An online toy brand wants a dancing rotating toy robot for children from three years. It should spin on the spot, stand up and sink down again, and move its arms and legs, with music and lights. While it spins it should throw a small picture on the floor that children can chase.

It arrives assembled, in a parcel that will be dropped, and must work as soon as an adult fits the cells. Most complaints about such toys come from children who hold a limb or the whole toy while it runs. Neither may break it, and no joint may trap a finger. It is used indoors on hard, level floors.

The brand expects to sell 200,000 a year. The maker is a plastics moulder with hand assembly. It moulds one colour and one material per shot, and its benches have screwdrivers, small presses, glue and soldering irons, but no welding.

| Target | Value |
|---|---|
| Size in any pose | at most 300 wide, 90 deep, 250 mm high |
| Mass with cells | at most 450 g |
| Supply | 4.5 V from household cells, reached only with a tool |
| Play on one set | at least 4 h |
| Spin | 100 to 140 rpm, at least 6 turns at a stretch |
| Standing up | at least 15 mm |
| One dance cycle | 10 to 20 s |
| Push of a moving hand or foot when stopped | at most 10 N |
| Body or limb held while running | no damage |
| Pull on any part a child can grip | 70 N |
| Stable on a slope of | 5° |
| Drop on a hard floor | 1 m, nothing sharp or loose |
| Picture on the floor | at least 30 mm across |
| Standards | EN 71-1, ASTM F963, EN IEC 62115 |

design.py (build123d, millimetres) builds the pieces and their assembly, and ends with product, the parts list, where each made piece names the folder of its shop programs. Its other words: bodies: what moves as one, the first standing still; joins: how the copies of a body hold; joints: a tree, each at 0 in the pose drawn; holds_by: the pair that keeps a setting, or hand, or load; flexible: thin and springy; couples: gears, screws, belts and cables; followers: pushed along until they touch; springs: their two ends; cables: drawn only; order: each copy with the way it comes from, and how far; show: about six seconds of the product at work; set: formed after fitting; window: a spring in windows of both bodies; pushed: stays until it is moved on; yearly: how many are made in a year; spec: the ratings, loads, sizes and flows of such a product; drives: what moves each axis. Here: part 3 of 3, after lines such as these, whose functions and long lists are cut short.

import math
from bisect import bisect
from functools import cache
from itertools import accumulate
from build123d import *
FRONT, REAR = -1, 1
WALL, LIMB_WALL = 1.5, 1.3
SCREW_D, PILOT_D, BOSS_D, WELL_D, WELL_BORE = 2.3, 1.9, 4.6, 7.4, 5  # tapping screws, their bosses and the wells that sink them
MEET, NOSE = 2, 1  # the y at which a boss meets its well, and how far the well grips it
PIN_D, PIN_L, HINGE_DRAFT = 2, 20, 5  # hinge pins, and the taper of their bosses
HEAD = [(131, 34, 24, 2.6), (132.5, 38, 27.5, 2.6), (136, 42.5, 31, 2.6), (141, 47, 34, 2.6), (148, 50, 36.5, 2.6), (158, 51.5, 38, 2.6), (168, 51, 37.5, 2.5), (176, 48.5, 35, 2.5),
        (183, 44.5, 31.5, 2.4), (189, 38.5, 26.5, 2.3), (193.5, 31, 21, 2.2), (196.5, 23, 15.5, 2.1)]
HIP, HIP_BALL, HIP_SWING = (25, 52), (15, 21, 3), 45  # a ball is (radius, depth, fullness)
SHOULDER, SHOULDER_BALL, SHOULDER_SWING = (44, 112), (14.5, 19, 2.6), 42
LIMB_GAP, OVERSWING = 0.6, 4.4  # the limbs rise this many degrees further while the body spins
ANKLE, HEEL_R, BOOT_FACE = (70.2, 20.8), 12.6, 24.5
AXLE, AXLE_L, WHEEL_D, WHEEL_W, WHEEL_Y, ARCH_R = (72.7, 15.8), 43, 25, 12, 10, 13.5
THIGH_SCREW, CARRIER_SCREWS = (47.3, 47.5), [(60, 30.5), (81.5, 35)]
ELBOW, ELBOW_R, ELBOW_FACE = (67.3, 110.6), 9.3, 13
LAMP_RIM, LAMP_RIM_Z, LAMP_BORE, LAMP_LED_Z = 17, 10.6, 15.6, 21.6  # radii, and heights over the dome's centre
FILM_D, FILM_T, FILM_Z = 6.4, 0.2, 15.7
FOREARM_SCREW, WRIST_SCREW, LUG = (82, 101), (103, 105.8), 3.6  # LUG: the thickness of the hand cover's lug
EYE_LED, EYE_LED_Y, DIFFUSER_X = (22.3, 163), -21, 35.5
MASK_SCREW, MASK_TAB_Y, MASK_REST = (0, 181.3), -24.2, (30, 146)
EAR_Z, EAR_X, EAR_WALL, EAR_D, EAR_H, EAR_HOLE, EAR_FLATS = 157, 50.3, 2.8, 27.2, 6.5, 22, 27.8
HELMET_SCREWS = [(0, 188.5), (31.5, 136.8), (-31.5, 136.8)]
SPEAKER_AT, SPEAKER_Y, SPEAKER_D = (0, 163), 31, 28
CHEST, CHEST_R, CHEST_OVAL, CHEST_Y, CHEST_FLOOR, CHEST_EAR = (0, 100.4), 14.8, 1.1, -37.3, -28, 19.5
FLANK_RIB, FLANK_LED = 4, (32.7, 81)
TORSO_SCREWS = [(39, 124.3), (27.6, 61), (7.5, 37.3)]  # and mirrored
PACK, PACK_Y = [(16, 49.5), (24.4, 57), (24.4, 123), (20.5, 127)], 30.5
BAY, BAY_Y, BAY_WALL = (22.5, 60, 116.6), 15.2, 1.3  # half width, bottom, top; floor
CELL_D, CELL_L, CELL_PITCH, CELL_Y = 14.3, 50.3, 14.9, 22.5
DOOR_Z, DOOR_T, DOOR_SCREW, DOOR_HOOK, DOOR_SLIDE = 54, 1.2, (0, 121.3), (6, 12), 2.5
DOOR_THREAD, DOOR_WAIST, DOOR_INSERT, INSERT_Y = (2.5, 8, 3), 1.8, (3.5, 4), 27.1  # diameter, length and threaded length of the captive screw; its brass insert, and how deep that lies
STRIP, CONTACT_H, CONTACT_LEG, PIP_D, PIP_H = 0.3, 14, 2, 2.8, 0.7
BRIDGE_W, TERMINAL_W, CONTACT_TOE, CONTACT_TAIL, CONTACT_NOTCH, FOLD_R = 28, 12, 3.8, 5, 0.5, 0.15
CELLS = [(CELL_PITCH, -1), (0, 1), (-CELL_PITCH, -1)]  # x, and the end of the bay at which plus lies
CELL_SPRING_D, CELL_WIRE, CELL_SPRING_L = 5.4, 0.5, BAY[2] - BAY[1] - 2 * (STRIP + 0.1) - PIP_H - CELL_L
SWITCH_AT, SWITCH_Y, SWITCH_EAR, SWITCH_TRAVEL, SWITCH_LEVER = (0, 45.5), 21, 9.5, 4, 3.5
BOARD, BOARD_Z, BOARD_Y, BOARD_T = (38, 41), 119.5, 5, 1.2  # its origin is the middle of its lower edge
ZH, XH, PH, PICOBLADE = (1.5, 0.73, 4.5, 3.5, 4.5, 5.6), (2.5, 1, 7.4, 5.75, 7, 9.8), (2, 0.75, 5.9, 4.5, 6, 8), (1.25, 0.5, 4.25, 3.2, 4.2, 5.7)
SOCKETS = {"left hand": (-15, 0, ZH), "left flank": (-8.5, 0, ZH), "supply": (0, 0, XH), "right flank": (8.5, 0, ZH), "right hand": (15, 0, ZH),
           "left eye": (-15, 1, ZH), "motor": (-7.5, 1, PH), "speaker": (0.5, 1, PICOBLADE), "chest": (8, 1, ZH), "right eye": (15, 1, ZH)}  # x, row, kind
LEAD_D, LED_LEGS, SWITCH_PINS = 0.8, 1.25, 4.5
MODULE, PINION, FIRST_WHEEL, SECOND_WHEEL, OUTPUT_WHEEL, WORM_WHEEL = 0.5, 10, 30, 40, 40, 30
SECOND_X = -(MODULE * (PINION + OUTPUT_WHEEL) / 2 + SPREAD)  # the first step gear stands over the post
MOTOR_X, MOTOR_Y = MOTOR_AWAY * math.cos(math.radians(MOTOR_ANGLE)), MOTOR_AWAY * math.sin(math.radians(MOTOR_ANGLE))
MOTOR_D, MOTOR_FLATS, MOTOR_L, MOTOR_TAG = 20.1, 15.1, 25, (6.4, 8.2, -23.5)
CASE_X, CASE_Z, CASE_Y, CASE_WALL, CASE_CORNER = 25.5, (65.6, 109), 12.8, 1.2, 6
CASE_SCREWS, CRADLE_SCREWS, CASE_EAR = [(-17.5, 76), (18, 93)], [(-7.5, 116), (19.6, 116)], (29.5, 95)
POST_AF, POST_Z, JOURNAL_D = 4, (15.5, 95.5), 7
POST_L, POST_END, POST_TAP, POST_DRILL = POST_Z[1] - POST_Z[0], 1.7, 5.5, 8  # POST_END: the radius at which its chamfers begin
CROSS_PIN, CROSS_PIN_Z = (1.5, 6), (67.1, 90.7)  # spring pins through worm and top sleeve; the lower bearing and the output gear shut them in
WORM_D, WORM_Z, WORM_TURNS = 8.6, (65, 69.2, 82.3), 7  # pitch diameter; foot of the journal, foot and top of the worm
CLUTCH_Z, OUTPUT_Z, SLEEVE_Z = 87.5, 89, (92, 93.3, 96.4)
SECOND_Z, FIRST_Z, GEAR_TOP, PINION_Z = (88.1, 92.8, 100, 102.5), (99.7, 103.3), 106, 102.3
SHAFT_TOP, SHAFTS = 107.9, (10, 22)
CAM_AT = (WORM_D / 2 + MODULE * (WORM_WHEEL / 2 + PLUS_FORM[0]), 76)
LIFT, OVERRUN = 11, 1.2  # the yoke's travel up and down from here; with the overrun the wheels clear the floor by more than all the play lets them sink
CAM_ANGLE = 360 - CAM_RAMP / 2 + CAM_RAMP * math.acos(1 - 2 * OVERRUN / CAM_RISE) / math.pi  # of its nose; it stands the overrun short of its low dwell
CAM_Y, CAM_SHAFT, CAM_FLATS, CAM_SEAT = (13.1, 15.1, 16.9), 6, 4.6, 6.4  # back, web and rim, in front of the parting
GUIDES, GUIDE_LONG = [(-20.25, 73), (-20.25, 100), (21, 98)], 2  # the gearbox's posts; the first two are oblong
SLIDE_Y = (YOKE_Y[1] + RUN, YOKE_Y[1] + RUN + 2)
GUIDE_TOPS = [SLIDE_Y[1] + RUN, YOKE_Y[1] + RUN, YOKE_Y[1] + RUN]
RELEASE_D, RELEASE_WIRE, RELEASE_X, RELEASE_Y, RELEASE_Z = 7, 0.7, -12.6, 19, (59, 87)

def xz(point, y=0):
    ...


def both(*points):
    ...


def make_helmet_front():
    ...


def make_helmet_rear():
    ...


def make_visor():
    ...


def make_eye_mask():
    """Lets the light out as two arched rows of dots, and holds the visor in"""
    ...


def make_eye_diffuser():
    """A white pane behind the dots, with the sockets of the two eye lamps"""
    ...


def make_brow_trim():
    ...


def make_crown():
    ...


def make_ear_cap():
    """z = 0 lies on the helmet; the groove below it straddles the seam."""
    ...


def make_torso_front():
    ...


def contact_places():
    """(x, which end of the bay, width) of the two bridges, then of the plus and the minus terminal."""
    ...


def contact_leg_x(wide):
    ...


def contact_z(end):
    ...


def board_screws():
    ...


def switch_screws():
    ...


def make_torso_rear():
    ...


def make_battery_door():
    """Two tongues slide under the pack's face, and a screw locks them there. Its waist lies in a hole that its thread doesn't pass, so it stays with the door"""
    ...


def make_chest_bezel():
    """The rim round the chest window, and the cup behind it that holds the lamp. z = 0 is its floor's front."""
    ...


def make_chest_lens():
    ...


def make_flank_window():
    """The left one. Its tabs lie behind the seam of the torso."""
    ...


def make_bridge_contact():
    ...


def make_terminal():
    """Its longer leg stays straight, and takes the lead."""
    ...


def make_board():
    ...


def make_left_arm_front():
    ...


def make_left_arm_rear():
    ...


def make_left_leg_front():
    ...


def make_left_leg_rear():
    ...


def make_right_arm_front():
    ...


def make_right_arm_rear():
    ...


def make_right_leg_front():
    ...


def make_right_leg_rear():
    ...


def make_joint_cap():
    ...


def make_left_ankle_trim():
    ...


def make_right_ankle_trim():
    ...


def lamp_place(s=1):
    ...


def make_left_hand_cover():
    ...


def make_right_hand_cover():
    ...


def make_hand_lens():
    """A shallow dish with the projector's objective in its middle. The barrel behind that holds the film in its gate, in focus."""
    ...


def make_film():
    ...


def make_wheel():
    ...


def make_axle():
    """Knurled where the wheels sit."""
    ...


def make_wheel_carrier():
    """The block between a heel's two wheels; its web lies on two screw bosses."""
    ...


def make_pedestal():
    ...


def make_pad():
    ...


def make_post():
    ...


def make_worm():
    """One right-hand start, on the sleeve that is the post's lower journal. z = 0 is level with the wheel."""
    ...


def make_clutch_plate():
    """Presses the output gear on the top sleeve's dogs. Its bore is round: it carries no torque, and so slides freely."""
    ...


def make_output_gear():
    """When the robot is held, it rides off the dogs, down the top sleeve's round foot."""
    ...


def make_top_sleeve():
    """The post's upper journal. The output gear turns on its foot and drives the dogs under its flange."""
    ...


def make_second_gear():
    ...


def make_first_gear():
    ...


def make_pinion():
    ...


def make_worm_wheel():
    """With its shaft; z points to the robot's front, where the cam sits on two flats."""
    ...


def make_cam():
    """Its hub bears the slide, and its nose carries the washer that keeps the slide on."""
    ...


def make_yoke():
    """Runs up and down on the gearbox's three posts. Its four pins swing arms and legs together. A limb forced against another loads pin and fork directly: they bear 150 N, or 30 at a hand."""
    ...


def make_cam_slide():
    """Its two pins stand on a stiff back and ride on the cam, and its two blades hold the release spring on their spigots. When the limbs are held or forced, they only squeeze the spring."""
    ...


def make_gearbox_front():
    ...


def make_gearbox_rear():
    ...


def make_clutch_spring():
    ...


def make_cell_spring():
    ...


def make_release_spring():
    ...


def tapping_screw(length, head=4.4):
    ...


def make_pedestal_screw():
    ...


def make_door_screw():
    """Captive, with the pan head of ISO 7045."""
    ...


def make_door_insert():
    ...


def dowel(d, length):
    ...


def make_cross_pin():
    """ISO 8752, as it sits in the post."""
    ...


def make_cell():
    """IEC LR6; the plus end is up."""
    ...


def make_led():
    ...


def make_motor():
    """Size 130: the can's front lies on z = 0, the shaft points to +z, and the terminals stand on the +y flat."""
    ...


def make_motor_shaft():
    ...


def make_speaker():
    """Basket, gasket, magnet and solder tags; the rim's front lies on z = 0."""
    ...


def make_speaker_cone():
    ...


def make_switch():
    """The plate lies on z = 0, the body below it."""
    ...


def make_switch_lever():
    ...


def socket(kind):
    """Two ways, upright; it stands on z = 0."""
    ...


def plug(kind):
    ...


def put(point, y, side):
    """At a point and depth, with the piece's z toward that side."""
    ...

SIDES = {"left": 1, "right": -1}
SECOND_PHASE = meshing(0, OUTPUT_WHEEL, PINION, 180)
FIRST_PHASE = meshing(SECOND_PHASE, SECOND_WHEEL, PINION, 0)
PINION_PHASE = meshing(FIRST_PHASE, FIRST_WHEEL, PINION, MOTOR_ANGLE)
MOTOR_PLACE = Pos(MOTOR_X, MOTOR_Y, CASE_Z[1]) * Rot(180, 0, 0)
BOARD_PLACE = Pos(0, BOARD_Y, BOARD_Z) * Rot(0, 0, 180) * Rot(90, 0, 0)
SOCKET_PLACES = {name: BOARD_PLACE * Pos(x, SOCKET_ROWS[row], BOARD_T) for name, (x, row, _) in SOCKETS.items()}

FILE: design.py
LAMP_SOCKETS = [SOCKET_PLACES[name] for name, (*_, kind) in SOCKETS.items() if kind == ZH]
CELL_PLACES = [Pos(x, CELL_Y, contact_z(end) - end * (STRIP + PIP_H + CELL_L)) * Rot(90 - 90 * end, 0, 0) for x, end in CELLS]
CONTACT_PLACES = [Pos(x, BAY_Y, contact_z(end)) * Rot(0, 90 + 90 * end, 0) for x, end, _ in contact_places()]
SWITCH_PLACE, SPEAKER_PLACE = put(SWITCH_AT, SWITCH_Y, REAR), put(SPEAKER_AT, SPEAKER_Y, REAR)
EYE_LAMPS = [put(p, EYE_LED_Y, FRONT) for p in both(EYE_LED)]
CHEST_LAMP = put(CHEST, CHEST_FLOOR + 2.4, FRONT)
FLANK_LAMPS = [Pos(xz(p)) * Rot(0, math.copysign(90, p[0]), 0) * Rot(0, 0, 90) for p in both(FLANK_LED)]
HAND_LAMPS = [lamp_place(s) * Pos(0, 0, LAMP_LED_Z) * Rot(180, 0, 90) for s in (1, -1)]

if __name__ == "__main__":
    screw, short_screw, switch_screw, washer_screw, cross_pin = tapping_screw(8), tapping_screw(6), tapping_screw(5), tapping_screw(7, 7), make_cross_pin()
    ear_cap, flank_window, joint_cap, hand_lens, wheel, axle, carrier = make_ear_cap(), make_flank_window(), make_joint_cap(), make_hand_lens(), make_wheel(), make_axle(), make_wheel_carrier()
    bridge, terminal, cell, cell_spring, led, film = make_bridge_contact(), make_terminal(), make_cell(), make_cell_spring(), make_led(), make_film()
    lamp_socket, lamp_plug, hinge_pin = socket(ZH), plug(ZH), dowel(PIN_D, PIN_L)
    assembly = Compound(children=[
        make_pedestal(),  # Pedestal-1
        make_pad(),  # Pad-1
        Pos(0, 0, POST_Z[0] - 2) * Rot(180, 0, 0) * make_pedestal_screw(),  # Pedestal screw-1
        Pos(0, 0, POST_Z[0]) * make_post(),  # Post-1
        Pos(0, 0, CAM_AT[1]) * make_worm(),  # Worm-1
        Pos(0, 0, WORM_Z[2]) * make_clutch_spring(),  # Clutch spring-1
        Pos(0, 0, CLUTCH_Z) * make_clutch_plate(),  # Clutch plate-1
        Pos(0, 0, SLEEVE_Z[0]) * Rot(180, 0, 0) * make_output_gear(),  # Output gear-1
        Pos(0, 0, OUTPUT_Z) * make_top_sleeve(),  # Top sleeve-1
        *[put((0, z), -CROSS_PIN[1] / 2, REAR) * cross_pin for z in CROSS_PIN_Z],  # Cross pin
        make_gearbox_front(),  # Gearbox front-1
        make_gearbox_rear(),  # Gearbox rear-1
        MOTOR_PLACE * make_motor(),  # Motor-1
        MOTOR_PLACE * make_motor_shaft(),  # Motor shaft-1
        Pos(MOTOR_X, MOTOR_Y, PINION_Z) * Rot(0, 0, PINION_PHASE) * make_pinion(),  # Pinion-1
        Pos(0, 0, FIRST_Z[0]) * Rot(0, 0, FIRST_PHASE) * make_first_gear(),  # First gear-1
        Pos(SECOND_X, 0, SECOND_Z[0]) * Rot(0, 0, SECOND_PHASE) * make_second_gear(),  # Second gear-1
        Pos(0, 0, SHAFT_TOP - SHAFTS[0]) * dowel(PIN_D, SHAFTS[0]),  # First gear shaft-1
        Pos(SECOND_X, 0, SHAFT_TOP - SHAFTS[1]) * dowel(PIN_D, SHAFTS[1]),  # Second gear shaft-1
        put(CAM_AT, 0, FRONT) * Rot(0, 0, CAM_ANGLE) * make_worm_wheel(),  # Worm wheel-1
        put(CAM_AT, -CAM_Y[0], FRONT) * Rot(0, 0, CAM_ANGLE) * make_cam(),  # Cam-1
        put(CAM_AT, -GUIDE_TOPS[0], FRONT) * tapping_screw(10, 7),  # Cam screw-1
        make_cam_slide(),  # Cam slide-1
        Pos(RELEASE_X, -RELEASE_Y, RELEASE_Z[0]) * make_release_spring(),  # Release spring-1
        make_yoke(),  # Yoke-1
        *[put(p, -top, FRONT) * washer_screw for p, top in zip(GUIDES, GUIDE_TOPS)],  # Washer screw
        *[put(p, MEET + WALL, REAR) * screw for p in CASE_SCREWS],  # Gearbox screw
        *[put(p, CASE_WALL, REAR) * screw for p in CRADLE_SCREWS],  # Gearbox screw
        *[put(p, 0, FRONT) * screw for p in both(CASE_EAR)],  # Gearbox screw
        make_torso_front(),  # Torso front-1
        make_torso_rear(),  # Torso rear-1
        *[put(p, MEET + WALL, REAR) * screw for p in both(*TORSO_SCREWS)],  # Torso screw
        *[put(p, -PIN_L / 2, REAR) * hinge_pin for p in both(HIP, SHOULDER)],  # Hinge pin
        put(CHEST, CHEST_FLOOR, FRONT) * make_chest_bezel(),  # Chest bezel-1
        put(CHEST, CHEST_Y + 1.4, FRONT) * make_chest_lens(),  # Chest lens-1
        CHEST_LAMP * led,  # Chest lamp-1
        *[put(p, CHEST_FLOOR + 1.4, REAR) * short_screw for p in both((CHEST_EAR, CHEST[1]))],  # Short screw
        *[Rot(0, 0, turn) * flank_window for turn in (0, 180)],  # Flank window
        *[place * led for place in FLANK_LAMPS],  # Flank lamp
        *[place * bridge for place in CONTACT_PLACES[:2]],  # Bridge contact
        *[place * terminal for place in CONTACT_PLACES[2:]],  # Terminal
        *[place * Pos(0, 0, -CELL_SPRING_L) * cell_spring for place in CELL_PLACES],  # Cell spring
        *[place * cell for place in CELL_PLACES],  # Cell
        make_battery_door(),  # Battery door-1
        put(DOOR_SCREW, PACK_Y + DOOR_T, REAR) * make_door_screw(),  # Door screw-1
        put(DOOR_SCREW, INSERT_Y, REAR) * make_door_insert(),  # Door insert-1
        SWITCH_PLACE * make_switch(),  # Switch-1
        SWITCH_PLACE * make_switch_lever(),  # Switch lever-1
        *[put(p, SWITCH_Y, FRONT) * switch_screw for p in switch_screws()],  # Switch screw
        BOARD_PLACE * make_board(),  # Board-1
        *[put(p, BOARD_Y + BOARD_T, REAR) * short_screw for p in board_screws()],  # Short screw
        *[place * lamp_socket for place in LAMP_SOCKETS],  # Socket
        *[place * lamp_plug for place in LAMP_SOCKETS],  # Plug
        SOCKET_PLACES["supply"] * socket(XH),  # Supply socket-1
        SOCKET_PLACES["supply"] * plug(XH),  # Supply plug-1
        SOCKET_PLACES["motor"] * socket(PH),  # Motor socket-1
        SOCKET_PLACES["motor"] * plug(PH),  # Motor plug-1
        SOCKET_PLACES["speaker"] * socket(PICOBLADE),  # Speaker socket-1
        SOCKET_PLACES["speaker"] * plug(PICOBLADE),  # Speaker plug-1
        make_helmet_front(),  # Helmet front-1
        make_helmet_rear(),  # Helmet rear-1
        *[put(p, MEET + WALL, REAR) * screw for p in HELMET_SCREWS],  # Helmet screw
        make_visor(),  # Visor-1
        make_eye_mask(),  # Eye mask-1
        put(MASK_SCREW, MASK_TAB_Y + 1.4, REAR) * short_screw,  # Short screw
        make_eye_diffuser(),  # Eye diffuser-1
        *[place * led for place in EYE_LAMPS],  # Eye lamp
        make_brow_trim(),  # Brow trim-1
        Pos(0, 0, HEAD[-1][0] + 0.05) * make_crown(),  # Crown-1
        *[Pos(s * (EAR_X + 0.1), 0, EAR_Z) * Rot(0, 90 * s, 0) * ear_cap for s in (1, -1)],  # Ear cap
        SPEAKER_PLACE * make_speaker(),  # Speaker-1
        SPEAKER_PLACE * make_speaker_cone(),  # Speaker cone-1
        make_left_arm_front(),  # Left arm front-1
        make_left_arm_rear(),  # Left arm rear-1
        make_right_arm_front(),  # Right arm front-1
        make_right_arm_rear(),  # Right arm rear-1
        *[put((s * x, z), MEET + WALL, REAR) * screw for s in (1, -1) for x, z in (FOREARM_SCREW, WRIST_SCREW)],  # Arm screw
        *[put(p, side * ELBOW_FACE, side) * joint_cap for p in both(ELBOW) for side in (FRONT, REAR)],  # Joint cap
        lamp_place(1) * make_left_hand_cover(),  # Left hand cover-1
        lamp_place(-1) * make_right_hand_cover(),  # Right hand cover-1
        *[lamp_place(s) * Pos(0, 0, LAMP_RIM_Z) * hand_lens for s in (1, -1)],  # Hand lens
        *[lamp_place(s) * Pos(0, 0, FILM_Z) * film for s in (1, -1)],  # Film
        *[place * led for place in HAND_LAMPS],  # Hand lamp
        make_left_leg_front(),  # Left leg front-1
        make_left_leg_rear(),  # Left leg rear-1
        make_right_leg_front(),  # Right leg front-1
        make_right_leg_rear(),  # Right leg rear-1
        *[put((s * x, z), MEET + WALL, REAR) * screw for s in (1, -1) for x, z in (THIGH_SCREW, *CARRIER_SCREWS)],  # Leg screw
        *[put(p, BOOT_FACE, REAR) * joint_cap for p in both(ANKLE)],  # Joint cap
        put(both(ANKLE)[0], -BOOT_FACE, FRONT) * make_left_ankle_trim(),  # Left ankle trim-1
        put(both(ANKLE)[1], -BOOT_FACE, FRONT) * make_right_ankle_trim(),  # Right ankle trim-1
        *[Rot(0, 0, turn) * carrier for turn in (0, 180)],  # Wheel carrier
        *[put(p, 0, REAR) * axle for p in both(AXLE)],  # Axle
        *[put(p, side * WHEEL_Y, side) * wheel for p in both(AXLE) for side in (FRONT, REAR)],  # Wheel
    ])


# ---------------------------------------------------------------- product
def copies(name, first, last):
    return [f"{name}-{k}" for k in range(first, last + 1)]


def made(finish, material, *names):
    return {name: {"folder": name.lower().replace(" ", "_"), "material": material, "finish": finish} for name in names}


def step(way, *names, travel=60):
    return {"put": list(names), "from": list(way), "travel": travel}


UP, DOWN, BEFORE, BEHIND = (0, 0, 1), (0, 0, -1), (0, -1, 0), (0, 1, 0)
CREAM, TEAL, WHITE = "#efe8d2 plastic", "#5b9690 plastic", "white plastic"
MOTOR = "small brushed DC motor 130 with knurled shaft, 1.5 to 6 V, 7800 rpm at 4.5 V"
SPEAKER, SWITCH = "small loudspeaker 28 x 5, 8 ohm, 0.5 W", "panel slide switch SPDT with ears, 1 A 24 V, 4 mm travel"
BOARD_SOCKETS = [*copies("Socket", 1, len(LAMP_SOCKETS)), "Supply socket-1", "Motor socket-1", "Speaker socket-1"]
BOARD_PLUGS = [*copies("Plug", 1, len(LAMP_SOCKETS)), "Supply plug-1", "Motor plug-1", "Speaker plug-1"]
SPRUNG = {"Cell spring-1": "Bridge contact-1", "Cell spring-2": "Bridge contact-2", "Cell spring-3": "Terminal-2"}
GEARING = FIRST_WHEEL * SECOND_WHEEL * OUTPUT_WHEEL / PINION ** 3


def lead(finish, stations, first, last):
    """A lead through (body, point) stations; it leaves the first and reaches the last in the given directions."""
    points = [Vector(p) for _, p in stations]
    ways = [Vector(first), *((b - a).normalized() + (c - b).normalized() for a, b, c in zip(points, points[1:], points[2:])), Vector(last)]
    return {"d": LEAD_D, "finish": finish, "through": [[body, point, way.normalized()] for (body, _), point, way in zip(stations, points, ways)]}


def from_plug(name, pin):
    pitch, *_, top = SOCKETS[name][2]
    return "torso", (SOCKET_PLACES[name] * Pos(pin * pitch / 2, 0, top)).position


def pair(name, route, ends, last):
    """Red and black, side by side from a plug to the two ends; route is a list of (body, points)."""
    middle = lead("", [from_plug(name, 0), *((body, p) for body, points in route for p in points), (route[-1][0], (ends[0] + ends[1]) / 2)], BEHIND, last)["through"][1:-1]
    across, beside = Vector(-1, 0, 0), []
    for body, point, way in middle:
        across = (across - way * across.dot(way)).normalized()
        beside.append((body, point, across * (LEAD_D / 2 + 0.05)))
    ends = sorted(ends, key=across.dot)
    return [lead(finish, [from_plug(name, s), *((body, point + out * s) for body, point, out in beside), (route[-1][0], end)], BEHIND, last) for s, finish, end in ((-1, RED, ends[0]), (1, BLACK, ends[1]))]


def tags(place, x, y, z):
    return [(place * Pos(s * x, y, z)).position for s in (1, -1)]


def sideways(s, *points):
    return [(s * x, y, z) for x, y, z in points]


RED, BLACK = "red plastic", "black plastic"
PLUS_TAG, MINUS_TAG = ((place * Pos(contact_leg_x(TERMINAL_W), 0.6 - CONTACT_TAIL, STRIP / 2)).position for place in CONTACT_PLACES[2:])
COMMON_TAG, ON_TAG = ((SWITCH_PLACE * Pos(x, 0, -10)).position for x in (0, -SWITCH_PINS))

WIRES = [  # the hands' leads hang in a loop beside each shoulder, for its swing; the speaker's is 100 long, so that the nape can lie beside the head
    lead(RED, [("torso", p) for p in (PLUS_TAG, (17, 9.5, 54), (8, 7, 48), (2, 7, 45.5), COMMON_TAG)], DOWN, BEHIND),
    lead(RED, [from_plug("supply", -1), *(("torso", p) for p in ((1.2, 19.6, 139.5), (0.5, 16, 131), (-4, 11, 122), (-14, 7, 116), (-24, 5.5, 115.5), (-31, 6.5, 108), (-34.5, 7, 97), (-30, 8, 86), (-27.5, 8, 72), (-23, 8, 63.5),
                                                                 (-15, 7, 55), (-7, 6.5, 47), ON_TAG))], BEHIND, BEHIND),
    lead(BLACK, [from_plug("supply", 1), *(("torso", p) for p in ((-1.2, 19.6, 139.5), (-2, 16, 131), (-6, 12.5, 122.5), (-13, 11.6, 118.2), MINUS_TAG))], BEHIND, (-1, 0, 0)),
    *pair("motor", [("torso", [(7.5, 18, 155.5), (7, 14, 162), (6.5, 4, 164.5), (6, -7, 158), (6, -14.5, 147)])], tags(MOTOR_PLACE, *MOTOR_TAG[:2], MOTOR_TAG[2] - 1), DOWN),
    *pair("speaker", [("torso", [(-2, 17, 152), (-8, 21, 152.5), (-22, 21, 153), (-34, 17, 160), (-34, 14, 171), (-24, 14, 179), (-10, 16, 180), (-1, 20.5, 174.5)])], tags(SPEAKER_PLACE, 1.5, -8.9, -3.8), BEHIND),
    *pair("chest", [("torso", [(-8, 15.8, 155.5), (-8, 13, 162), (-8, 4, 164.5), (-8.5, -7, 157), (-9.5, -13, 143), (-10, -14, 131.5), (-9.7, -19, 127.3), (-7.5, -24, 122.5), (-1.5, -23.6, 109)])], tags(CHEST_LAMP, LED_LEGS, 0, -2.6), DOWN),
    *(wire for k, (name, s) in enumerate(SIDES.items()) for wire in (
        *pair(f"{name} eye", [("torso", sideways(s, (15, 15.8, 155.5), (16.5, 12, 162.5), (20.5, -3, 164), (22.3, -11, 163)))], tags(EYE_LAMPS[k], LED_LEGS, 0, -4), BEFORE),
        *pair(f"{name} flank", [("torso", sideways(s, (8.5, 16.2, 139.2), (8.5, 15, 129), (12, 11, 121.5), (22, 8.5, 117.5), (30, 8, 110), (35.5, 5, 99), (32, 2, 88)))], tags(FLANK_LAMPS[k], LED_LEGS, 0, -3.2), DOWN),
        *pair(f"{name} hand", [("torso", sideways(s, (15, 16.3, 139.2), (17, 15, 129), (23, 13, 122), (28, 12, 113), (33.5, 11.8, 109.5), (38.5, 12, 114.5), (43, 12, 118.3), (48.8, 10.8, 116))),
                               (f"{name} arm", sideways(s, (51.6, 6.2, 112), (55.5, 0.8, 111.6), (63, 0, 111.3), (80, 0, 113), (97, 0, 113), (104.5, 0.3, 110.3), (110, 2.8, 107.5)))], tags(HAND_LAMPS[k], LED_LEGS, 0, -4), DOWN)))]


def limb_steps(k, name):
    """The arm and the leg of one side, each built aside."""
    side, axis = name.capitalize(), (lamp_place(SIDES[name]) * Pos(0, 0, 1)).position - lamp_place(SIDES[name]).position
    return [{"group": f"{name} lamp", "steps": [{"put": [f"{side} hand cover-1"]}, step(axis, f"Hand lamp-{k}", travel=25), step(-axis, f"Film-{k}", travel=20), step(-axis, f"Hand lens-{k}", travel=20)]},
            {"group": f"{name} arm", "steps": [{"put": [f"{side} arm front-1"]}, step(BEHIND, f"@{name} lamp"), step(BEHIND, f"{side} arm rear-1"), step(BEHIND, *copies("Arm screw", 2 * k - 1, 2 * k)),
                                               step(BEFORE, f"Joint cap-{2 * k - 1}"), step(BEHIND, f"Joint cap-{2 * k}")]},
            {"group": f"{name} wheels", "steps": [{"put": [f"Wheel carrier-{k}"]}, step(BEHIND, f"Axle-{k}"), step(BEFORE, f"Wheel-{2 * k - 1}"), step(BEHIND, f"Wheel-{2 * k}")]},
            {"group": f"{name} leg", "steps": [{"put": [f"{side} leg front-1"]}, step(BEHIND, f"@{name} wheels"), step(BEHIND, f"{side} leg rear-1"), step(BEHIND, *copies("Leg screw", 3 * k - 2, 3 * k)),
                                               step(BEFORE, f"{side} ankle trim-1"), step(BEHIND, f"Joint cap-{4 + k}")]},
            {"group": f"{name} flank", "steps": [{"put": [f"Flank window-{k}"]}, step((-SIDES[name], 0, 0), f"Flank lamp-{k}", travel=30)]}]


product = {
    "name": "Rotating dancing toy robot",
    "yearly": 200000,
    "pieces": {
        **made(CREAM, "ABS", "Pedestal", "Torso front", "Torso rear", "Battery door", "Helmet front", "Helmet rear", "Wheel carrier",
               *(f"{side} {limb} {half}" for side in ("Left", "Right") for limb in ("arm", "leg") for half in ("front", "rear"))),
        **made(TEAL, "ABS", "Crown", "Brow trim", "Joint cap", "Left ankle trim", "Right ankle trim", "Left hand cover", "Right hand cover"),
        **made("#174a44 plastic", "ABS", "Chest bezel"),
        **made("#0a5a42 plastic", "ABS", "Eye mask"),
        **made("translucent white plastic", "PS", "Eye diffuser"),
        **made("clear #00a070 plastic", "PC", "Visor"),
        **made("clear #7fd6c2 plastic", "PC", "Chest lens"),
        **made("clear #7fc4dc plastic", "PC", "Hand lens"),
        **made("translucent #6fa9b6 plastic", "PC", "Ear cap"),
        **made("translucent #25a079 plastic", "PC", "Flank window"),
        **made("#28313a plastic", "PP", "Wheel"),
        **made("#d9b23a plastic", "ABS", "Gearbox front", "Gearbox rear"),
        **made("grey plastic", "acetal (POM)", "Yoke"),
        **made("clear", "PET", "Film"),
        **made(WHITE, "acetal (POM)", "Pinion", "Second gear", "Clutch plate", "Top sleeve", "Worm", "Cam"),
        **made(WHITE, "PA6", "First gear", "Output gear", "Worm wheel", "Cam slide"),
        **made("#efe8d2 rubber", "rubber", "Pad"),
        **made("zinc steel", "free-cutting steel 11SMnPb30", "Post"),
        **made("nickel", "cold-heading steel C10C", "Axle"),
        **made("steel", "spring steel", "Clutch spring", "Release spring"),
        **made("nickel", "spring steel", "Cell spring"),
        **{name: {**piece, "set": True} for name, piece in made("nickel", "steel DC01", "Bridge contact", "Terminal").items()},
        **made("green", "FR4", "Board"),
        **{f"{name} screw": {"bought": "TAPPING 2.3x8"} for name in ("Gearbox", "Torso", "Helmet", "Arm", "Leg")},
        "Short screw": {"bought": "TAPPING 2.3x6"},
        "Switch screw": {"bought": "TAPPING 2.3x5"},
        **{name: {"bought": f"washer-head tapping screw 2.3 x {length}", "material": "steel", "finish": "zinc steel", "grams": grams,
                  "threads": [{"male": True, "d": SCREW_D, "pitch": -1, "from": [0, 0, 0], "to": [0, 0, -length]}]} for name, length, grams in (("Washer screw", 7, 0.45), ("Cam screw", 10, 0.52))},
        "Door screw": {"bought": "captive pan-head screw M2.5 x 8 with waisted shank", "material": "steel", "finish": "zinc steel", "grams": 0.45,
                       "threads": [{"male": True, "d": DOOR_THREAD[0], "pitch": 0.45, "from": [0, 0, DOOR_THREAD[2] - DOOR_THREAD[1]], "to": [0, 0, -DOOR_THREAD[1]]}]},
        "Door insert": {"bought": "INSERT M2.5x4"},
        "Pedestal screw": {"bought": "ISO7045 M2x6"},  # with a nylon locking patch
        "Cross pin": {"bought": f"slotted spring pin ISO 8752 {CROSS_PIN[0]} x {CROSS_PIN[1]}, heavy duty, 1.58 kN", "material": "spring steel", "finish": "oiled spring steel", "grams": 0.05, "flexible": True},
        "Hinge pin": {"bought": f"ISO2338 2x{PIN_L}"},
        "First gear shaft": {"bought": f"ISO2338 2x{SHAFTS[0]}"},
        "Second gear shaft": {"bought": f"ISO2338 2x{SHAFTS[1]}"},
        "Cell": {"bought": "CELL AA", "grams": 23},
        **{f"{name} lamp": {"bought": "LED 3", "finish": colour} for name, colour in (("Eye", "clear green"), ("Flank", "clear green"), ("Chest", "white"), ("Hand", "clear blue"))},
        "Motor": {"bought": MOTOR, "material": "steel", "finish": "zinc steel", "grams": 16},
        "Motor shaft": {"bought": MOTOR, "material": "steel", "finish": "steel", "grams": 0.9},
        "Speaker": {"bought": SPEAKER, "material": "zinc steel", "finish": "zinc steel", "grams": 5.3},
        "Speaker cone": {"bought": SPEAKER, "material": "polyester film", "finish": "black", "grams": 0.16, "flexible": True},
        "Switch": {"bought": SWITCH, "material": "zinc steel", "finish": "zinc steel", "grams": 1.6},
        "Switch lever": {"bought": SWITCH, "material": "pom", "finish": "black plastic", "grams": 0.2},
        **{name: {"bought": f"{what}, 2 ways, {amps} A", "material": "PA6", "finish": WHITE, "grams": grams} for name, what, amps, grams in (
            ("Socket", "board socket JST B2B-ZR", 1, 0.08), ("Plug", "keyed plug JST ZHR-2", 1, 0.05),
            ("Supply socket", "board socket JST B2B-XH-A", 3, 0.3), ("Supply plug", "keyed plug JST XHP-2", 3, 0.2),
            ("Motor socket", "board socket JST B2B-PH-K", 2, 0.16), ("Motor plug", "keyed plug JST PHR-2", 2, 0.1),
            ("Speaker socket", "board socket Molex PicoBlade 53047-0210", 1, 0.06), ("Speaker plug", "keyed plug Molex PicoBlade 51021-0200", 1, 0.04))}},
    # Clutch plate and output gear stand still with the post only until the clutch slips, and both slide 0.7 as it does
    "bodies": {
        "pedestal": ["Pedestal-1", "Pad-1", "Pedestal screw-1", "Post-1", "Worm-1", "Clutch spring-1", "Clutch plate-1", "Output gear-1", "Top sleeve-1", *copies("Cross pin", 1, 2)],
        "torso": ["Torso rear-1", "Torso front-1", "Gearbox front-1", "Gearbox rear-1", "Motor-1", "First gear shaft-1", "Second gear shaft-1", "Chest bezel-1", "Chest lens-1", "Chest lamp-1",
                  "Battery door-1", "Door screw-1", "Door insert-1", "Switch-1", "Board-1", "Helmet front-1", "Helmet rear-1", "Visor-1", "Eye mask-1", "Eye diffuser-1", "Brow trim-1", "Crown-1", "Speaker-1", "Speaker cone-1",
                  *(c for name, count in (("Washer screw", 3), ("Gearbox screw", 6), ("Torso screw", 6), ("Helmet screw", 3), ("Short screw", 5), ("Switch screw", 2), ("Hinge pin", 4), ("Flank window", 2), ("Flank lamp", 2), ("Eye lamp", 2),
                                          ("Ear cap", 2), ("Bridge contact", 2), ("Terminal", 2), ("Cell", 3), ("Cell spring", 3)) for c in copies(name, 1, count)), *BOARD_SOCKETS, *BOARD_PLUGS],
        "rotor": ["Motor shaft-1", "Pinion-1"], "first gear": ["First gear-1"], "second gear": ["Second gear-1"], "cam": ["Worm wheel-1", "Cam-1", "Cam screw-1"], "slide": ["Cam slide-1"],
        "yoke": ["Yoke-1", "Release spring-1"], "switch lever": ["Switch lever-1"],
        **{body: parts for k, (name, side) in enumerate((("left", "Left"), ("right", "Right")), 1) for body, parts in (
            (f"{name} arm", [f"{side} arm front-1", f"{side} arm rear-1", f"{side} hand cover-1", f"Hand lens-{k}", f"Film-{k}", f"Hand lamp-{k}", *copies("Arm screw", 2 * k - 1, 2 * k), *copies("Joint cap", 2 * k - 1, 2 * k)]),
            (f"{name} leg", [f"{side} leg front-1", f"{side} leg rear-1", f"{side} ankle trim-1", f"Wheel carrier-{k}", f"Joint cap-{4 + k}", *copies("Leg screw", 3 * k - 2, 3 * k)]),
            (f"{name} wheels", [f"Axle-{k}", *copies("Wheel", 2 * k - 1, 2 * k)]))}},
    "joins": [
        ["Pad-1", "Pedestal-1", "glue"], ["Pinion-1", "Motor shaft-1", "press"], ["Cross pin-1", "Post-1", "press"], ["Cross pin-2", "Post-1", "press"], ["Door insert-1", "Torso rear-1", "press"],
        ["Chest lens-1", "Chest bezel-1", "glue"], ["Chest lamp-1", "Chest bezel-1", "glue"], ["Eye diffuser-1", "Eye mask-1", "glue"], ["Speaker-1", "Helmet rear-1", "glue"],
        ["Brow trim-1", "Helmet front-1", "glue"],
        *([f"{name}-{k}", "Torso rear-1", "stake"] for name in ("Bridge contact", "Terminal") for k in (1, 2)),
        *([spring, plate, "solder"] for spring, plate in SPRUNG.items()),
        *([name, "Board-1", "solder"] for name in BOARD_SOCKETS),
        *([*names, "press"] for names in zip(BOARD_PLUGS, BOARD_SOCKETS)),  # held by their own friction locks, and pulled by hand
        *([a, b, "glue"] for k, side in ((1, "Left"), (2, "Right")) for a, b in (
            (f"Eye lamp-{k}", "Eye diffuser-1"), (f"Flank lamp-{k}", f"Flank window-{k}"), (f"Hand lamp-{k}", f"{side} hand cover-1"), (f"Hand lens-{k}", f"{side} hand cover-1"),
            (f"Joint cap-{2 * k - 1}", f"{side} arm front-1"), (f"Joint cap-{2 * k}", f"{side} arm rear-1"), (f"Joint cap-{4 + k}", f"{side} leg rear-1"), (f"{side} ankle trim-1", f"{side} leg front-1"))),
        *([f"Wheel-{k}", f"Axle-{(k + 1) // 2}", "press"] for k in range(1, 5))],
    "joints": [
        {"name": "spin", "type": "hinge", "on": "pedestal", "moves": "torso", "at": [0, 0, SLEEVE_Z[1]], "axis": UP},
        {"name": "rotor", "type": "hinge", "on": "torso", "moves": "rotor", "at": [MOTOR_X, MOTOR_Y, CASE_Z[1]], "axis": UP},
        {"name": "first gear", "type": "hinge", "on": "torso", "moves": "first gear", "at": [0, 0, FIRST_Z[1]], "axis": UP},
        {"name": "second gear", "type": "hinge", "on": "torso", "moves": "second gear", "at": [SECOND_X, 0, SECOND_Z[2]], "axis": UP},
        {"name": "cam", "type": "hinge", "on": "torso", "moves": "cam", "at": xz(CAM_AT), "axis": BEHIND},
        # As the slide rises the legs close on their wheels, and the robot stands up on them; its pedestal then hangs 20 over the floor.
        {"name": "lift", "type": "slide", "on": "torso", "moves": "slide", "at": xz(GUIDES[0], -SLIDE_Y[0]), "axis": UP, "range": [-OVERRUN, LIFT]},
        # With the slide up, the yoke gives as far downward
        {"name": "release", "type": "slide", "on": "slide", "moves": "yoke", "at": [RELEASE_X, -RELEASE_Y, RELEASE_Z[0]], "axis": UP, "range": [-OVERRUN, LIFT]},
        *(joint for name, s in SIDES.items() for joint in (
            {"name": f"{name} hip", "type": "hinge", "on": "torso", "moves": f"{name} leg", "at": [s * HIP[0], 0, HIP[1]], "axis": [0, s, 0], "range": [-OVERSWING, HIP_SWING]},
            {"name": f"{name} shoulder", "type": "hinge", "on": "torso", "moves": f"{name} arm", "at": [s * SHOULDER[0], 0, SHOULDER[1]], "axis": [0, s, 0], "range": [-OVERSWING, SHOULDER_SWING]},
            {"name": f"{name} wheels", "type": "hinge", "on": f"{name} leg", "moves": f"{name} wheels", "at": [s * AXLE[0], 0, AXLE[1]], "axis": [0, -s, 0]})),
        {"name": "switch", "type": "slide", "on": "torso", "moves": "switch lever", "at": xz(SWITCH_AT, SWITCH_Y), "axis": [1, 0, 0], "range": [0, SWITCH_TRAVEL], "holds_by": ["Switch lever-1", "Switch-1"]}],
    "couples": [
        {"follows": "second gear", "drive": "spin", "ratio": OUTPUT_WHEEL / PINION, "between": ["Second gear-1", "Output gear-1"]},
        {"follows": "first gear", "drive": "second gear", "ratio": -SECOND_WHEEL / PINION, "between": ["First gear-1", "Second gear-1"]},
        {"follows": "rotor", "drive": "first gear", "ratio": -FIRST_WHEEL / PINION, "between": ["Pinion-1", "First gear-1"]},
        {"follows": "cam", "drive": "spin", "ratio": 1 / WORM_WHEEL, "between": ["Worm wheel-1", "Worm-1"]}],
    "followers": [{"joint": "lift", "between": ["Cam slide-1", "Cam-1"], "pushed": True},
                  *({"joint": f"{name} {joint}", "between": [f"{name.capitalize()} {limb} front-1", "Yoke-1"], "pushed": True} for name in SIDES for joint, limb in (("hip", "leg"), ("shoulder", "arm")))],
    # Taking up the robot's weight asks up to 14 N of the yoke; the spring is fitted at 15 N, and reaches 22 N at full travel.
    "springs": [{"copy": "Release spring-1", "from": ["yoke", [RELEASE_X, -RELEASE_Y, RELEASE_Z[0]]], "to": ["slide", [RELEASE_X, -RELEASE_Y, RELEASE_Z[1]]], "window": True}],
    # The motor gives 0.9 mN m at 5700 rpm and 3.2 at standstill; three stages keep 70% of it. Lifting takes about 20 mN m at the post, and the clutch slips at 58 (47 to 87, from well greased to dry), short of the 107 that stall the motor.
    "drives": [{"joint": "spin", "by": ["Motor-1", "Motor shaft-1"], "rated": 0.03, "peak": 0.055, "speed": round(5700 * 6 / GEARING)}],
    # One rail: 4.5 V from three AA cells, 0.35 A at work and 1 A at most. Plus runs through the slide switch, the only stop, to the board's polarity guard and 1.1 A resettable fuse.
    # The motor takes 0.15 A at work and over 0.5 A stalled, which trips a resettable fuse of its own (holds 0.2 A, trips at 0.4).
    # Each load has a pair of 28 AWG leads and a plug; only the lamps' plugs are alike, and each of their sockets has its resistor.
    # Motor: MOSFET Q1, with a flyback diode. Speaker: Q2. Eye and chest lamps: Q3. Flank and hand lamps: Q4. No sensors, brakes or fans.
    "cables": WIRES,
    "order": [
        {"group": "motor", "steps": [{"put": ["Motor-1", "Motor shaft-1"]}, step(DOWN, "Pinion-1", travel=15)]},
        {"group": "post", "steps": [{"put": ["Post-1"]}, step(UP, "Top sleeve-1"), step(BEHIND, "Cross pin-2"), *(step(DOWN, f"{name}-1", travel=POST_L) for name in ("Output gear", "Clutch plate", "Clutch spring", "Worm")),
                                    step(BEHIND, "Cross pin-1")]},
        *({"group": f"{name.lower()} gear", "steps": [{"put": [f"{name} gear shaft-1"]}, step(UP, f"{name} gear-1")]} for name in ("First", "Second")),
        {"group": "slide", "steps": [{"put": ["Cam slide-1"]}, step(BEHIND, "Release spring-1")]},
        # The front half lies open side up, and takes the train piece by piece; each gear rolls into mesh as its shaft sinks into the seats.
        {"group": "gearbox", "steps": [{"put": ["Gearbox front-1"]}, step(BEHIND, "Worm wheel-1"), *(step(BEHIND, f"@{name}") for name in ("motor", "post", "second gear", "first gear")),
                                       step(BEHIND, "Gearbox rear-1"), step(BEHIND, *copies("Gearbox screw", 1, 4)),
                                       step(BEFORE, "Cam-1"), step(BEFORE, "Yoke-1"), step(BEFORE, "@slide"), step(BEFORE, "Cam screw-1", *copies("Washer screw", 1, 3))]},
        *({"group": plate.lower(), "steps": [{"put": [plate]}, step((0, 0, end), spring, travel=15)]} for (spring, plate), (_, end) in zip(SPRUNG.items(), CELLS)),
        *limb_steps(1, "left"), *limb_steps(2, "right"),
        {"group": "board", "steps": [{"put": ["Board-1"]}, step(BEHIND, *BOARD_SOCKETS, travel=10)]},
        {"group": "chest lamp", "steps": [{"put": ["Chest bezel-1"]}, step(BEHIND, "Chest lamp-1"), step(BEFORE, "Chest lens-1")]},
        {"group": "chest", "steps": [{"put": ["Torso front-1"]}, step(BEHIND, "@chest lamp"), step(BEHIND, *copies("Short screw", 1, 2))]},
        {"group": "face", "steps": [{"put": ["Helmet front-1"]}, step(BEFORE, "Brow trim-1"), step(BEHIND, "Visor-1"), step(BEHIND, "Eye mask-1"), step(BEHIND, "Short screw-5"), step(BEHIND, "Eye diffuser-1"),
                                    step(BEHIND, *copies("Eye lamp", 1, 2)), step(BEHIND, "Crown-1", *copies("Ear cap", 1, 2))]},
        {"group": "nape", "steps": [{"put": ["Helmet rear-1"]}, step(BEFORE, "Speaker-1", "Speaker cone-1")]},
        {"put": ["Torso rear-1"]}, step(BEFORE, "Door insert-1"), step(BEHIND, "Terminal-1"), *(step(BEHIND, f"@{plate.lower()}") for plate in SPRUNG.values()),
        step(BEFORE, "Switch-1", "Switch lever-1"), step(BEFORE, *copies("Switch screw", 1, 2)), step(BEFORE, *copies("Hinge pin", 1, 4)),
        *(step(BEFORE, f"@{name} {part}", travel=70) for part in ("leg", "arm") for name in SIDES),
        step(BEFORE, "@gearbox"), step(BEFORE, *copies("Gearbox screw", 5, 6)), *({"put": [f"@{name} flank"], "path": [[0, -21, 0], [s * 8, 0, 0], [0, -50, 0]]} for name, s in SIDES.items()),
        step(BEFORE, "@chest"), step(BEHIND, *copies("Torso screw", 1, 6)),
        {"put": ["@board"], "path": [[0, 3, 0], [0, 0, 50]]}, step(BEHIND, *copies("Short screw", 3, 4)),
        step(BEFORE, "@face"), step(BEHIND, *BOARD_PLUGS), step(BEHIND, "@nape"), step(BEHIND, *copies("Helmet screw", 1, 3)),
        step(DOWN, "Pedestal-1"), step(DOWN, "Pad-1"), step(DOWN, "Pedestal screw-1"),
        step(BEHIND, *copies("Cell", 1, 3)), {"put": ["Battery door-1"], "path": [[0, 0, DOOR_SLIDE - 0.15], [0, 30, 0]]}, step(BEHIND, "Door screw-1")],
    "show": [{"light": True, "seconds": 0.2}, {"move": {"spin": 9 * 360}, "seconds": 4.5, "steady": True},
             *({"move": {"release": 10 * up, "left wheels": 220 * up, "right wheels": 220 * up}, "seconds": 1.2} for up in (1, 0))],
    "spec": {"grams": 353, "size": [262, 77, 200], "volts": 4.5},
}
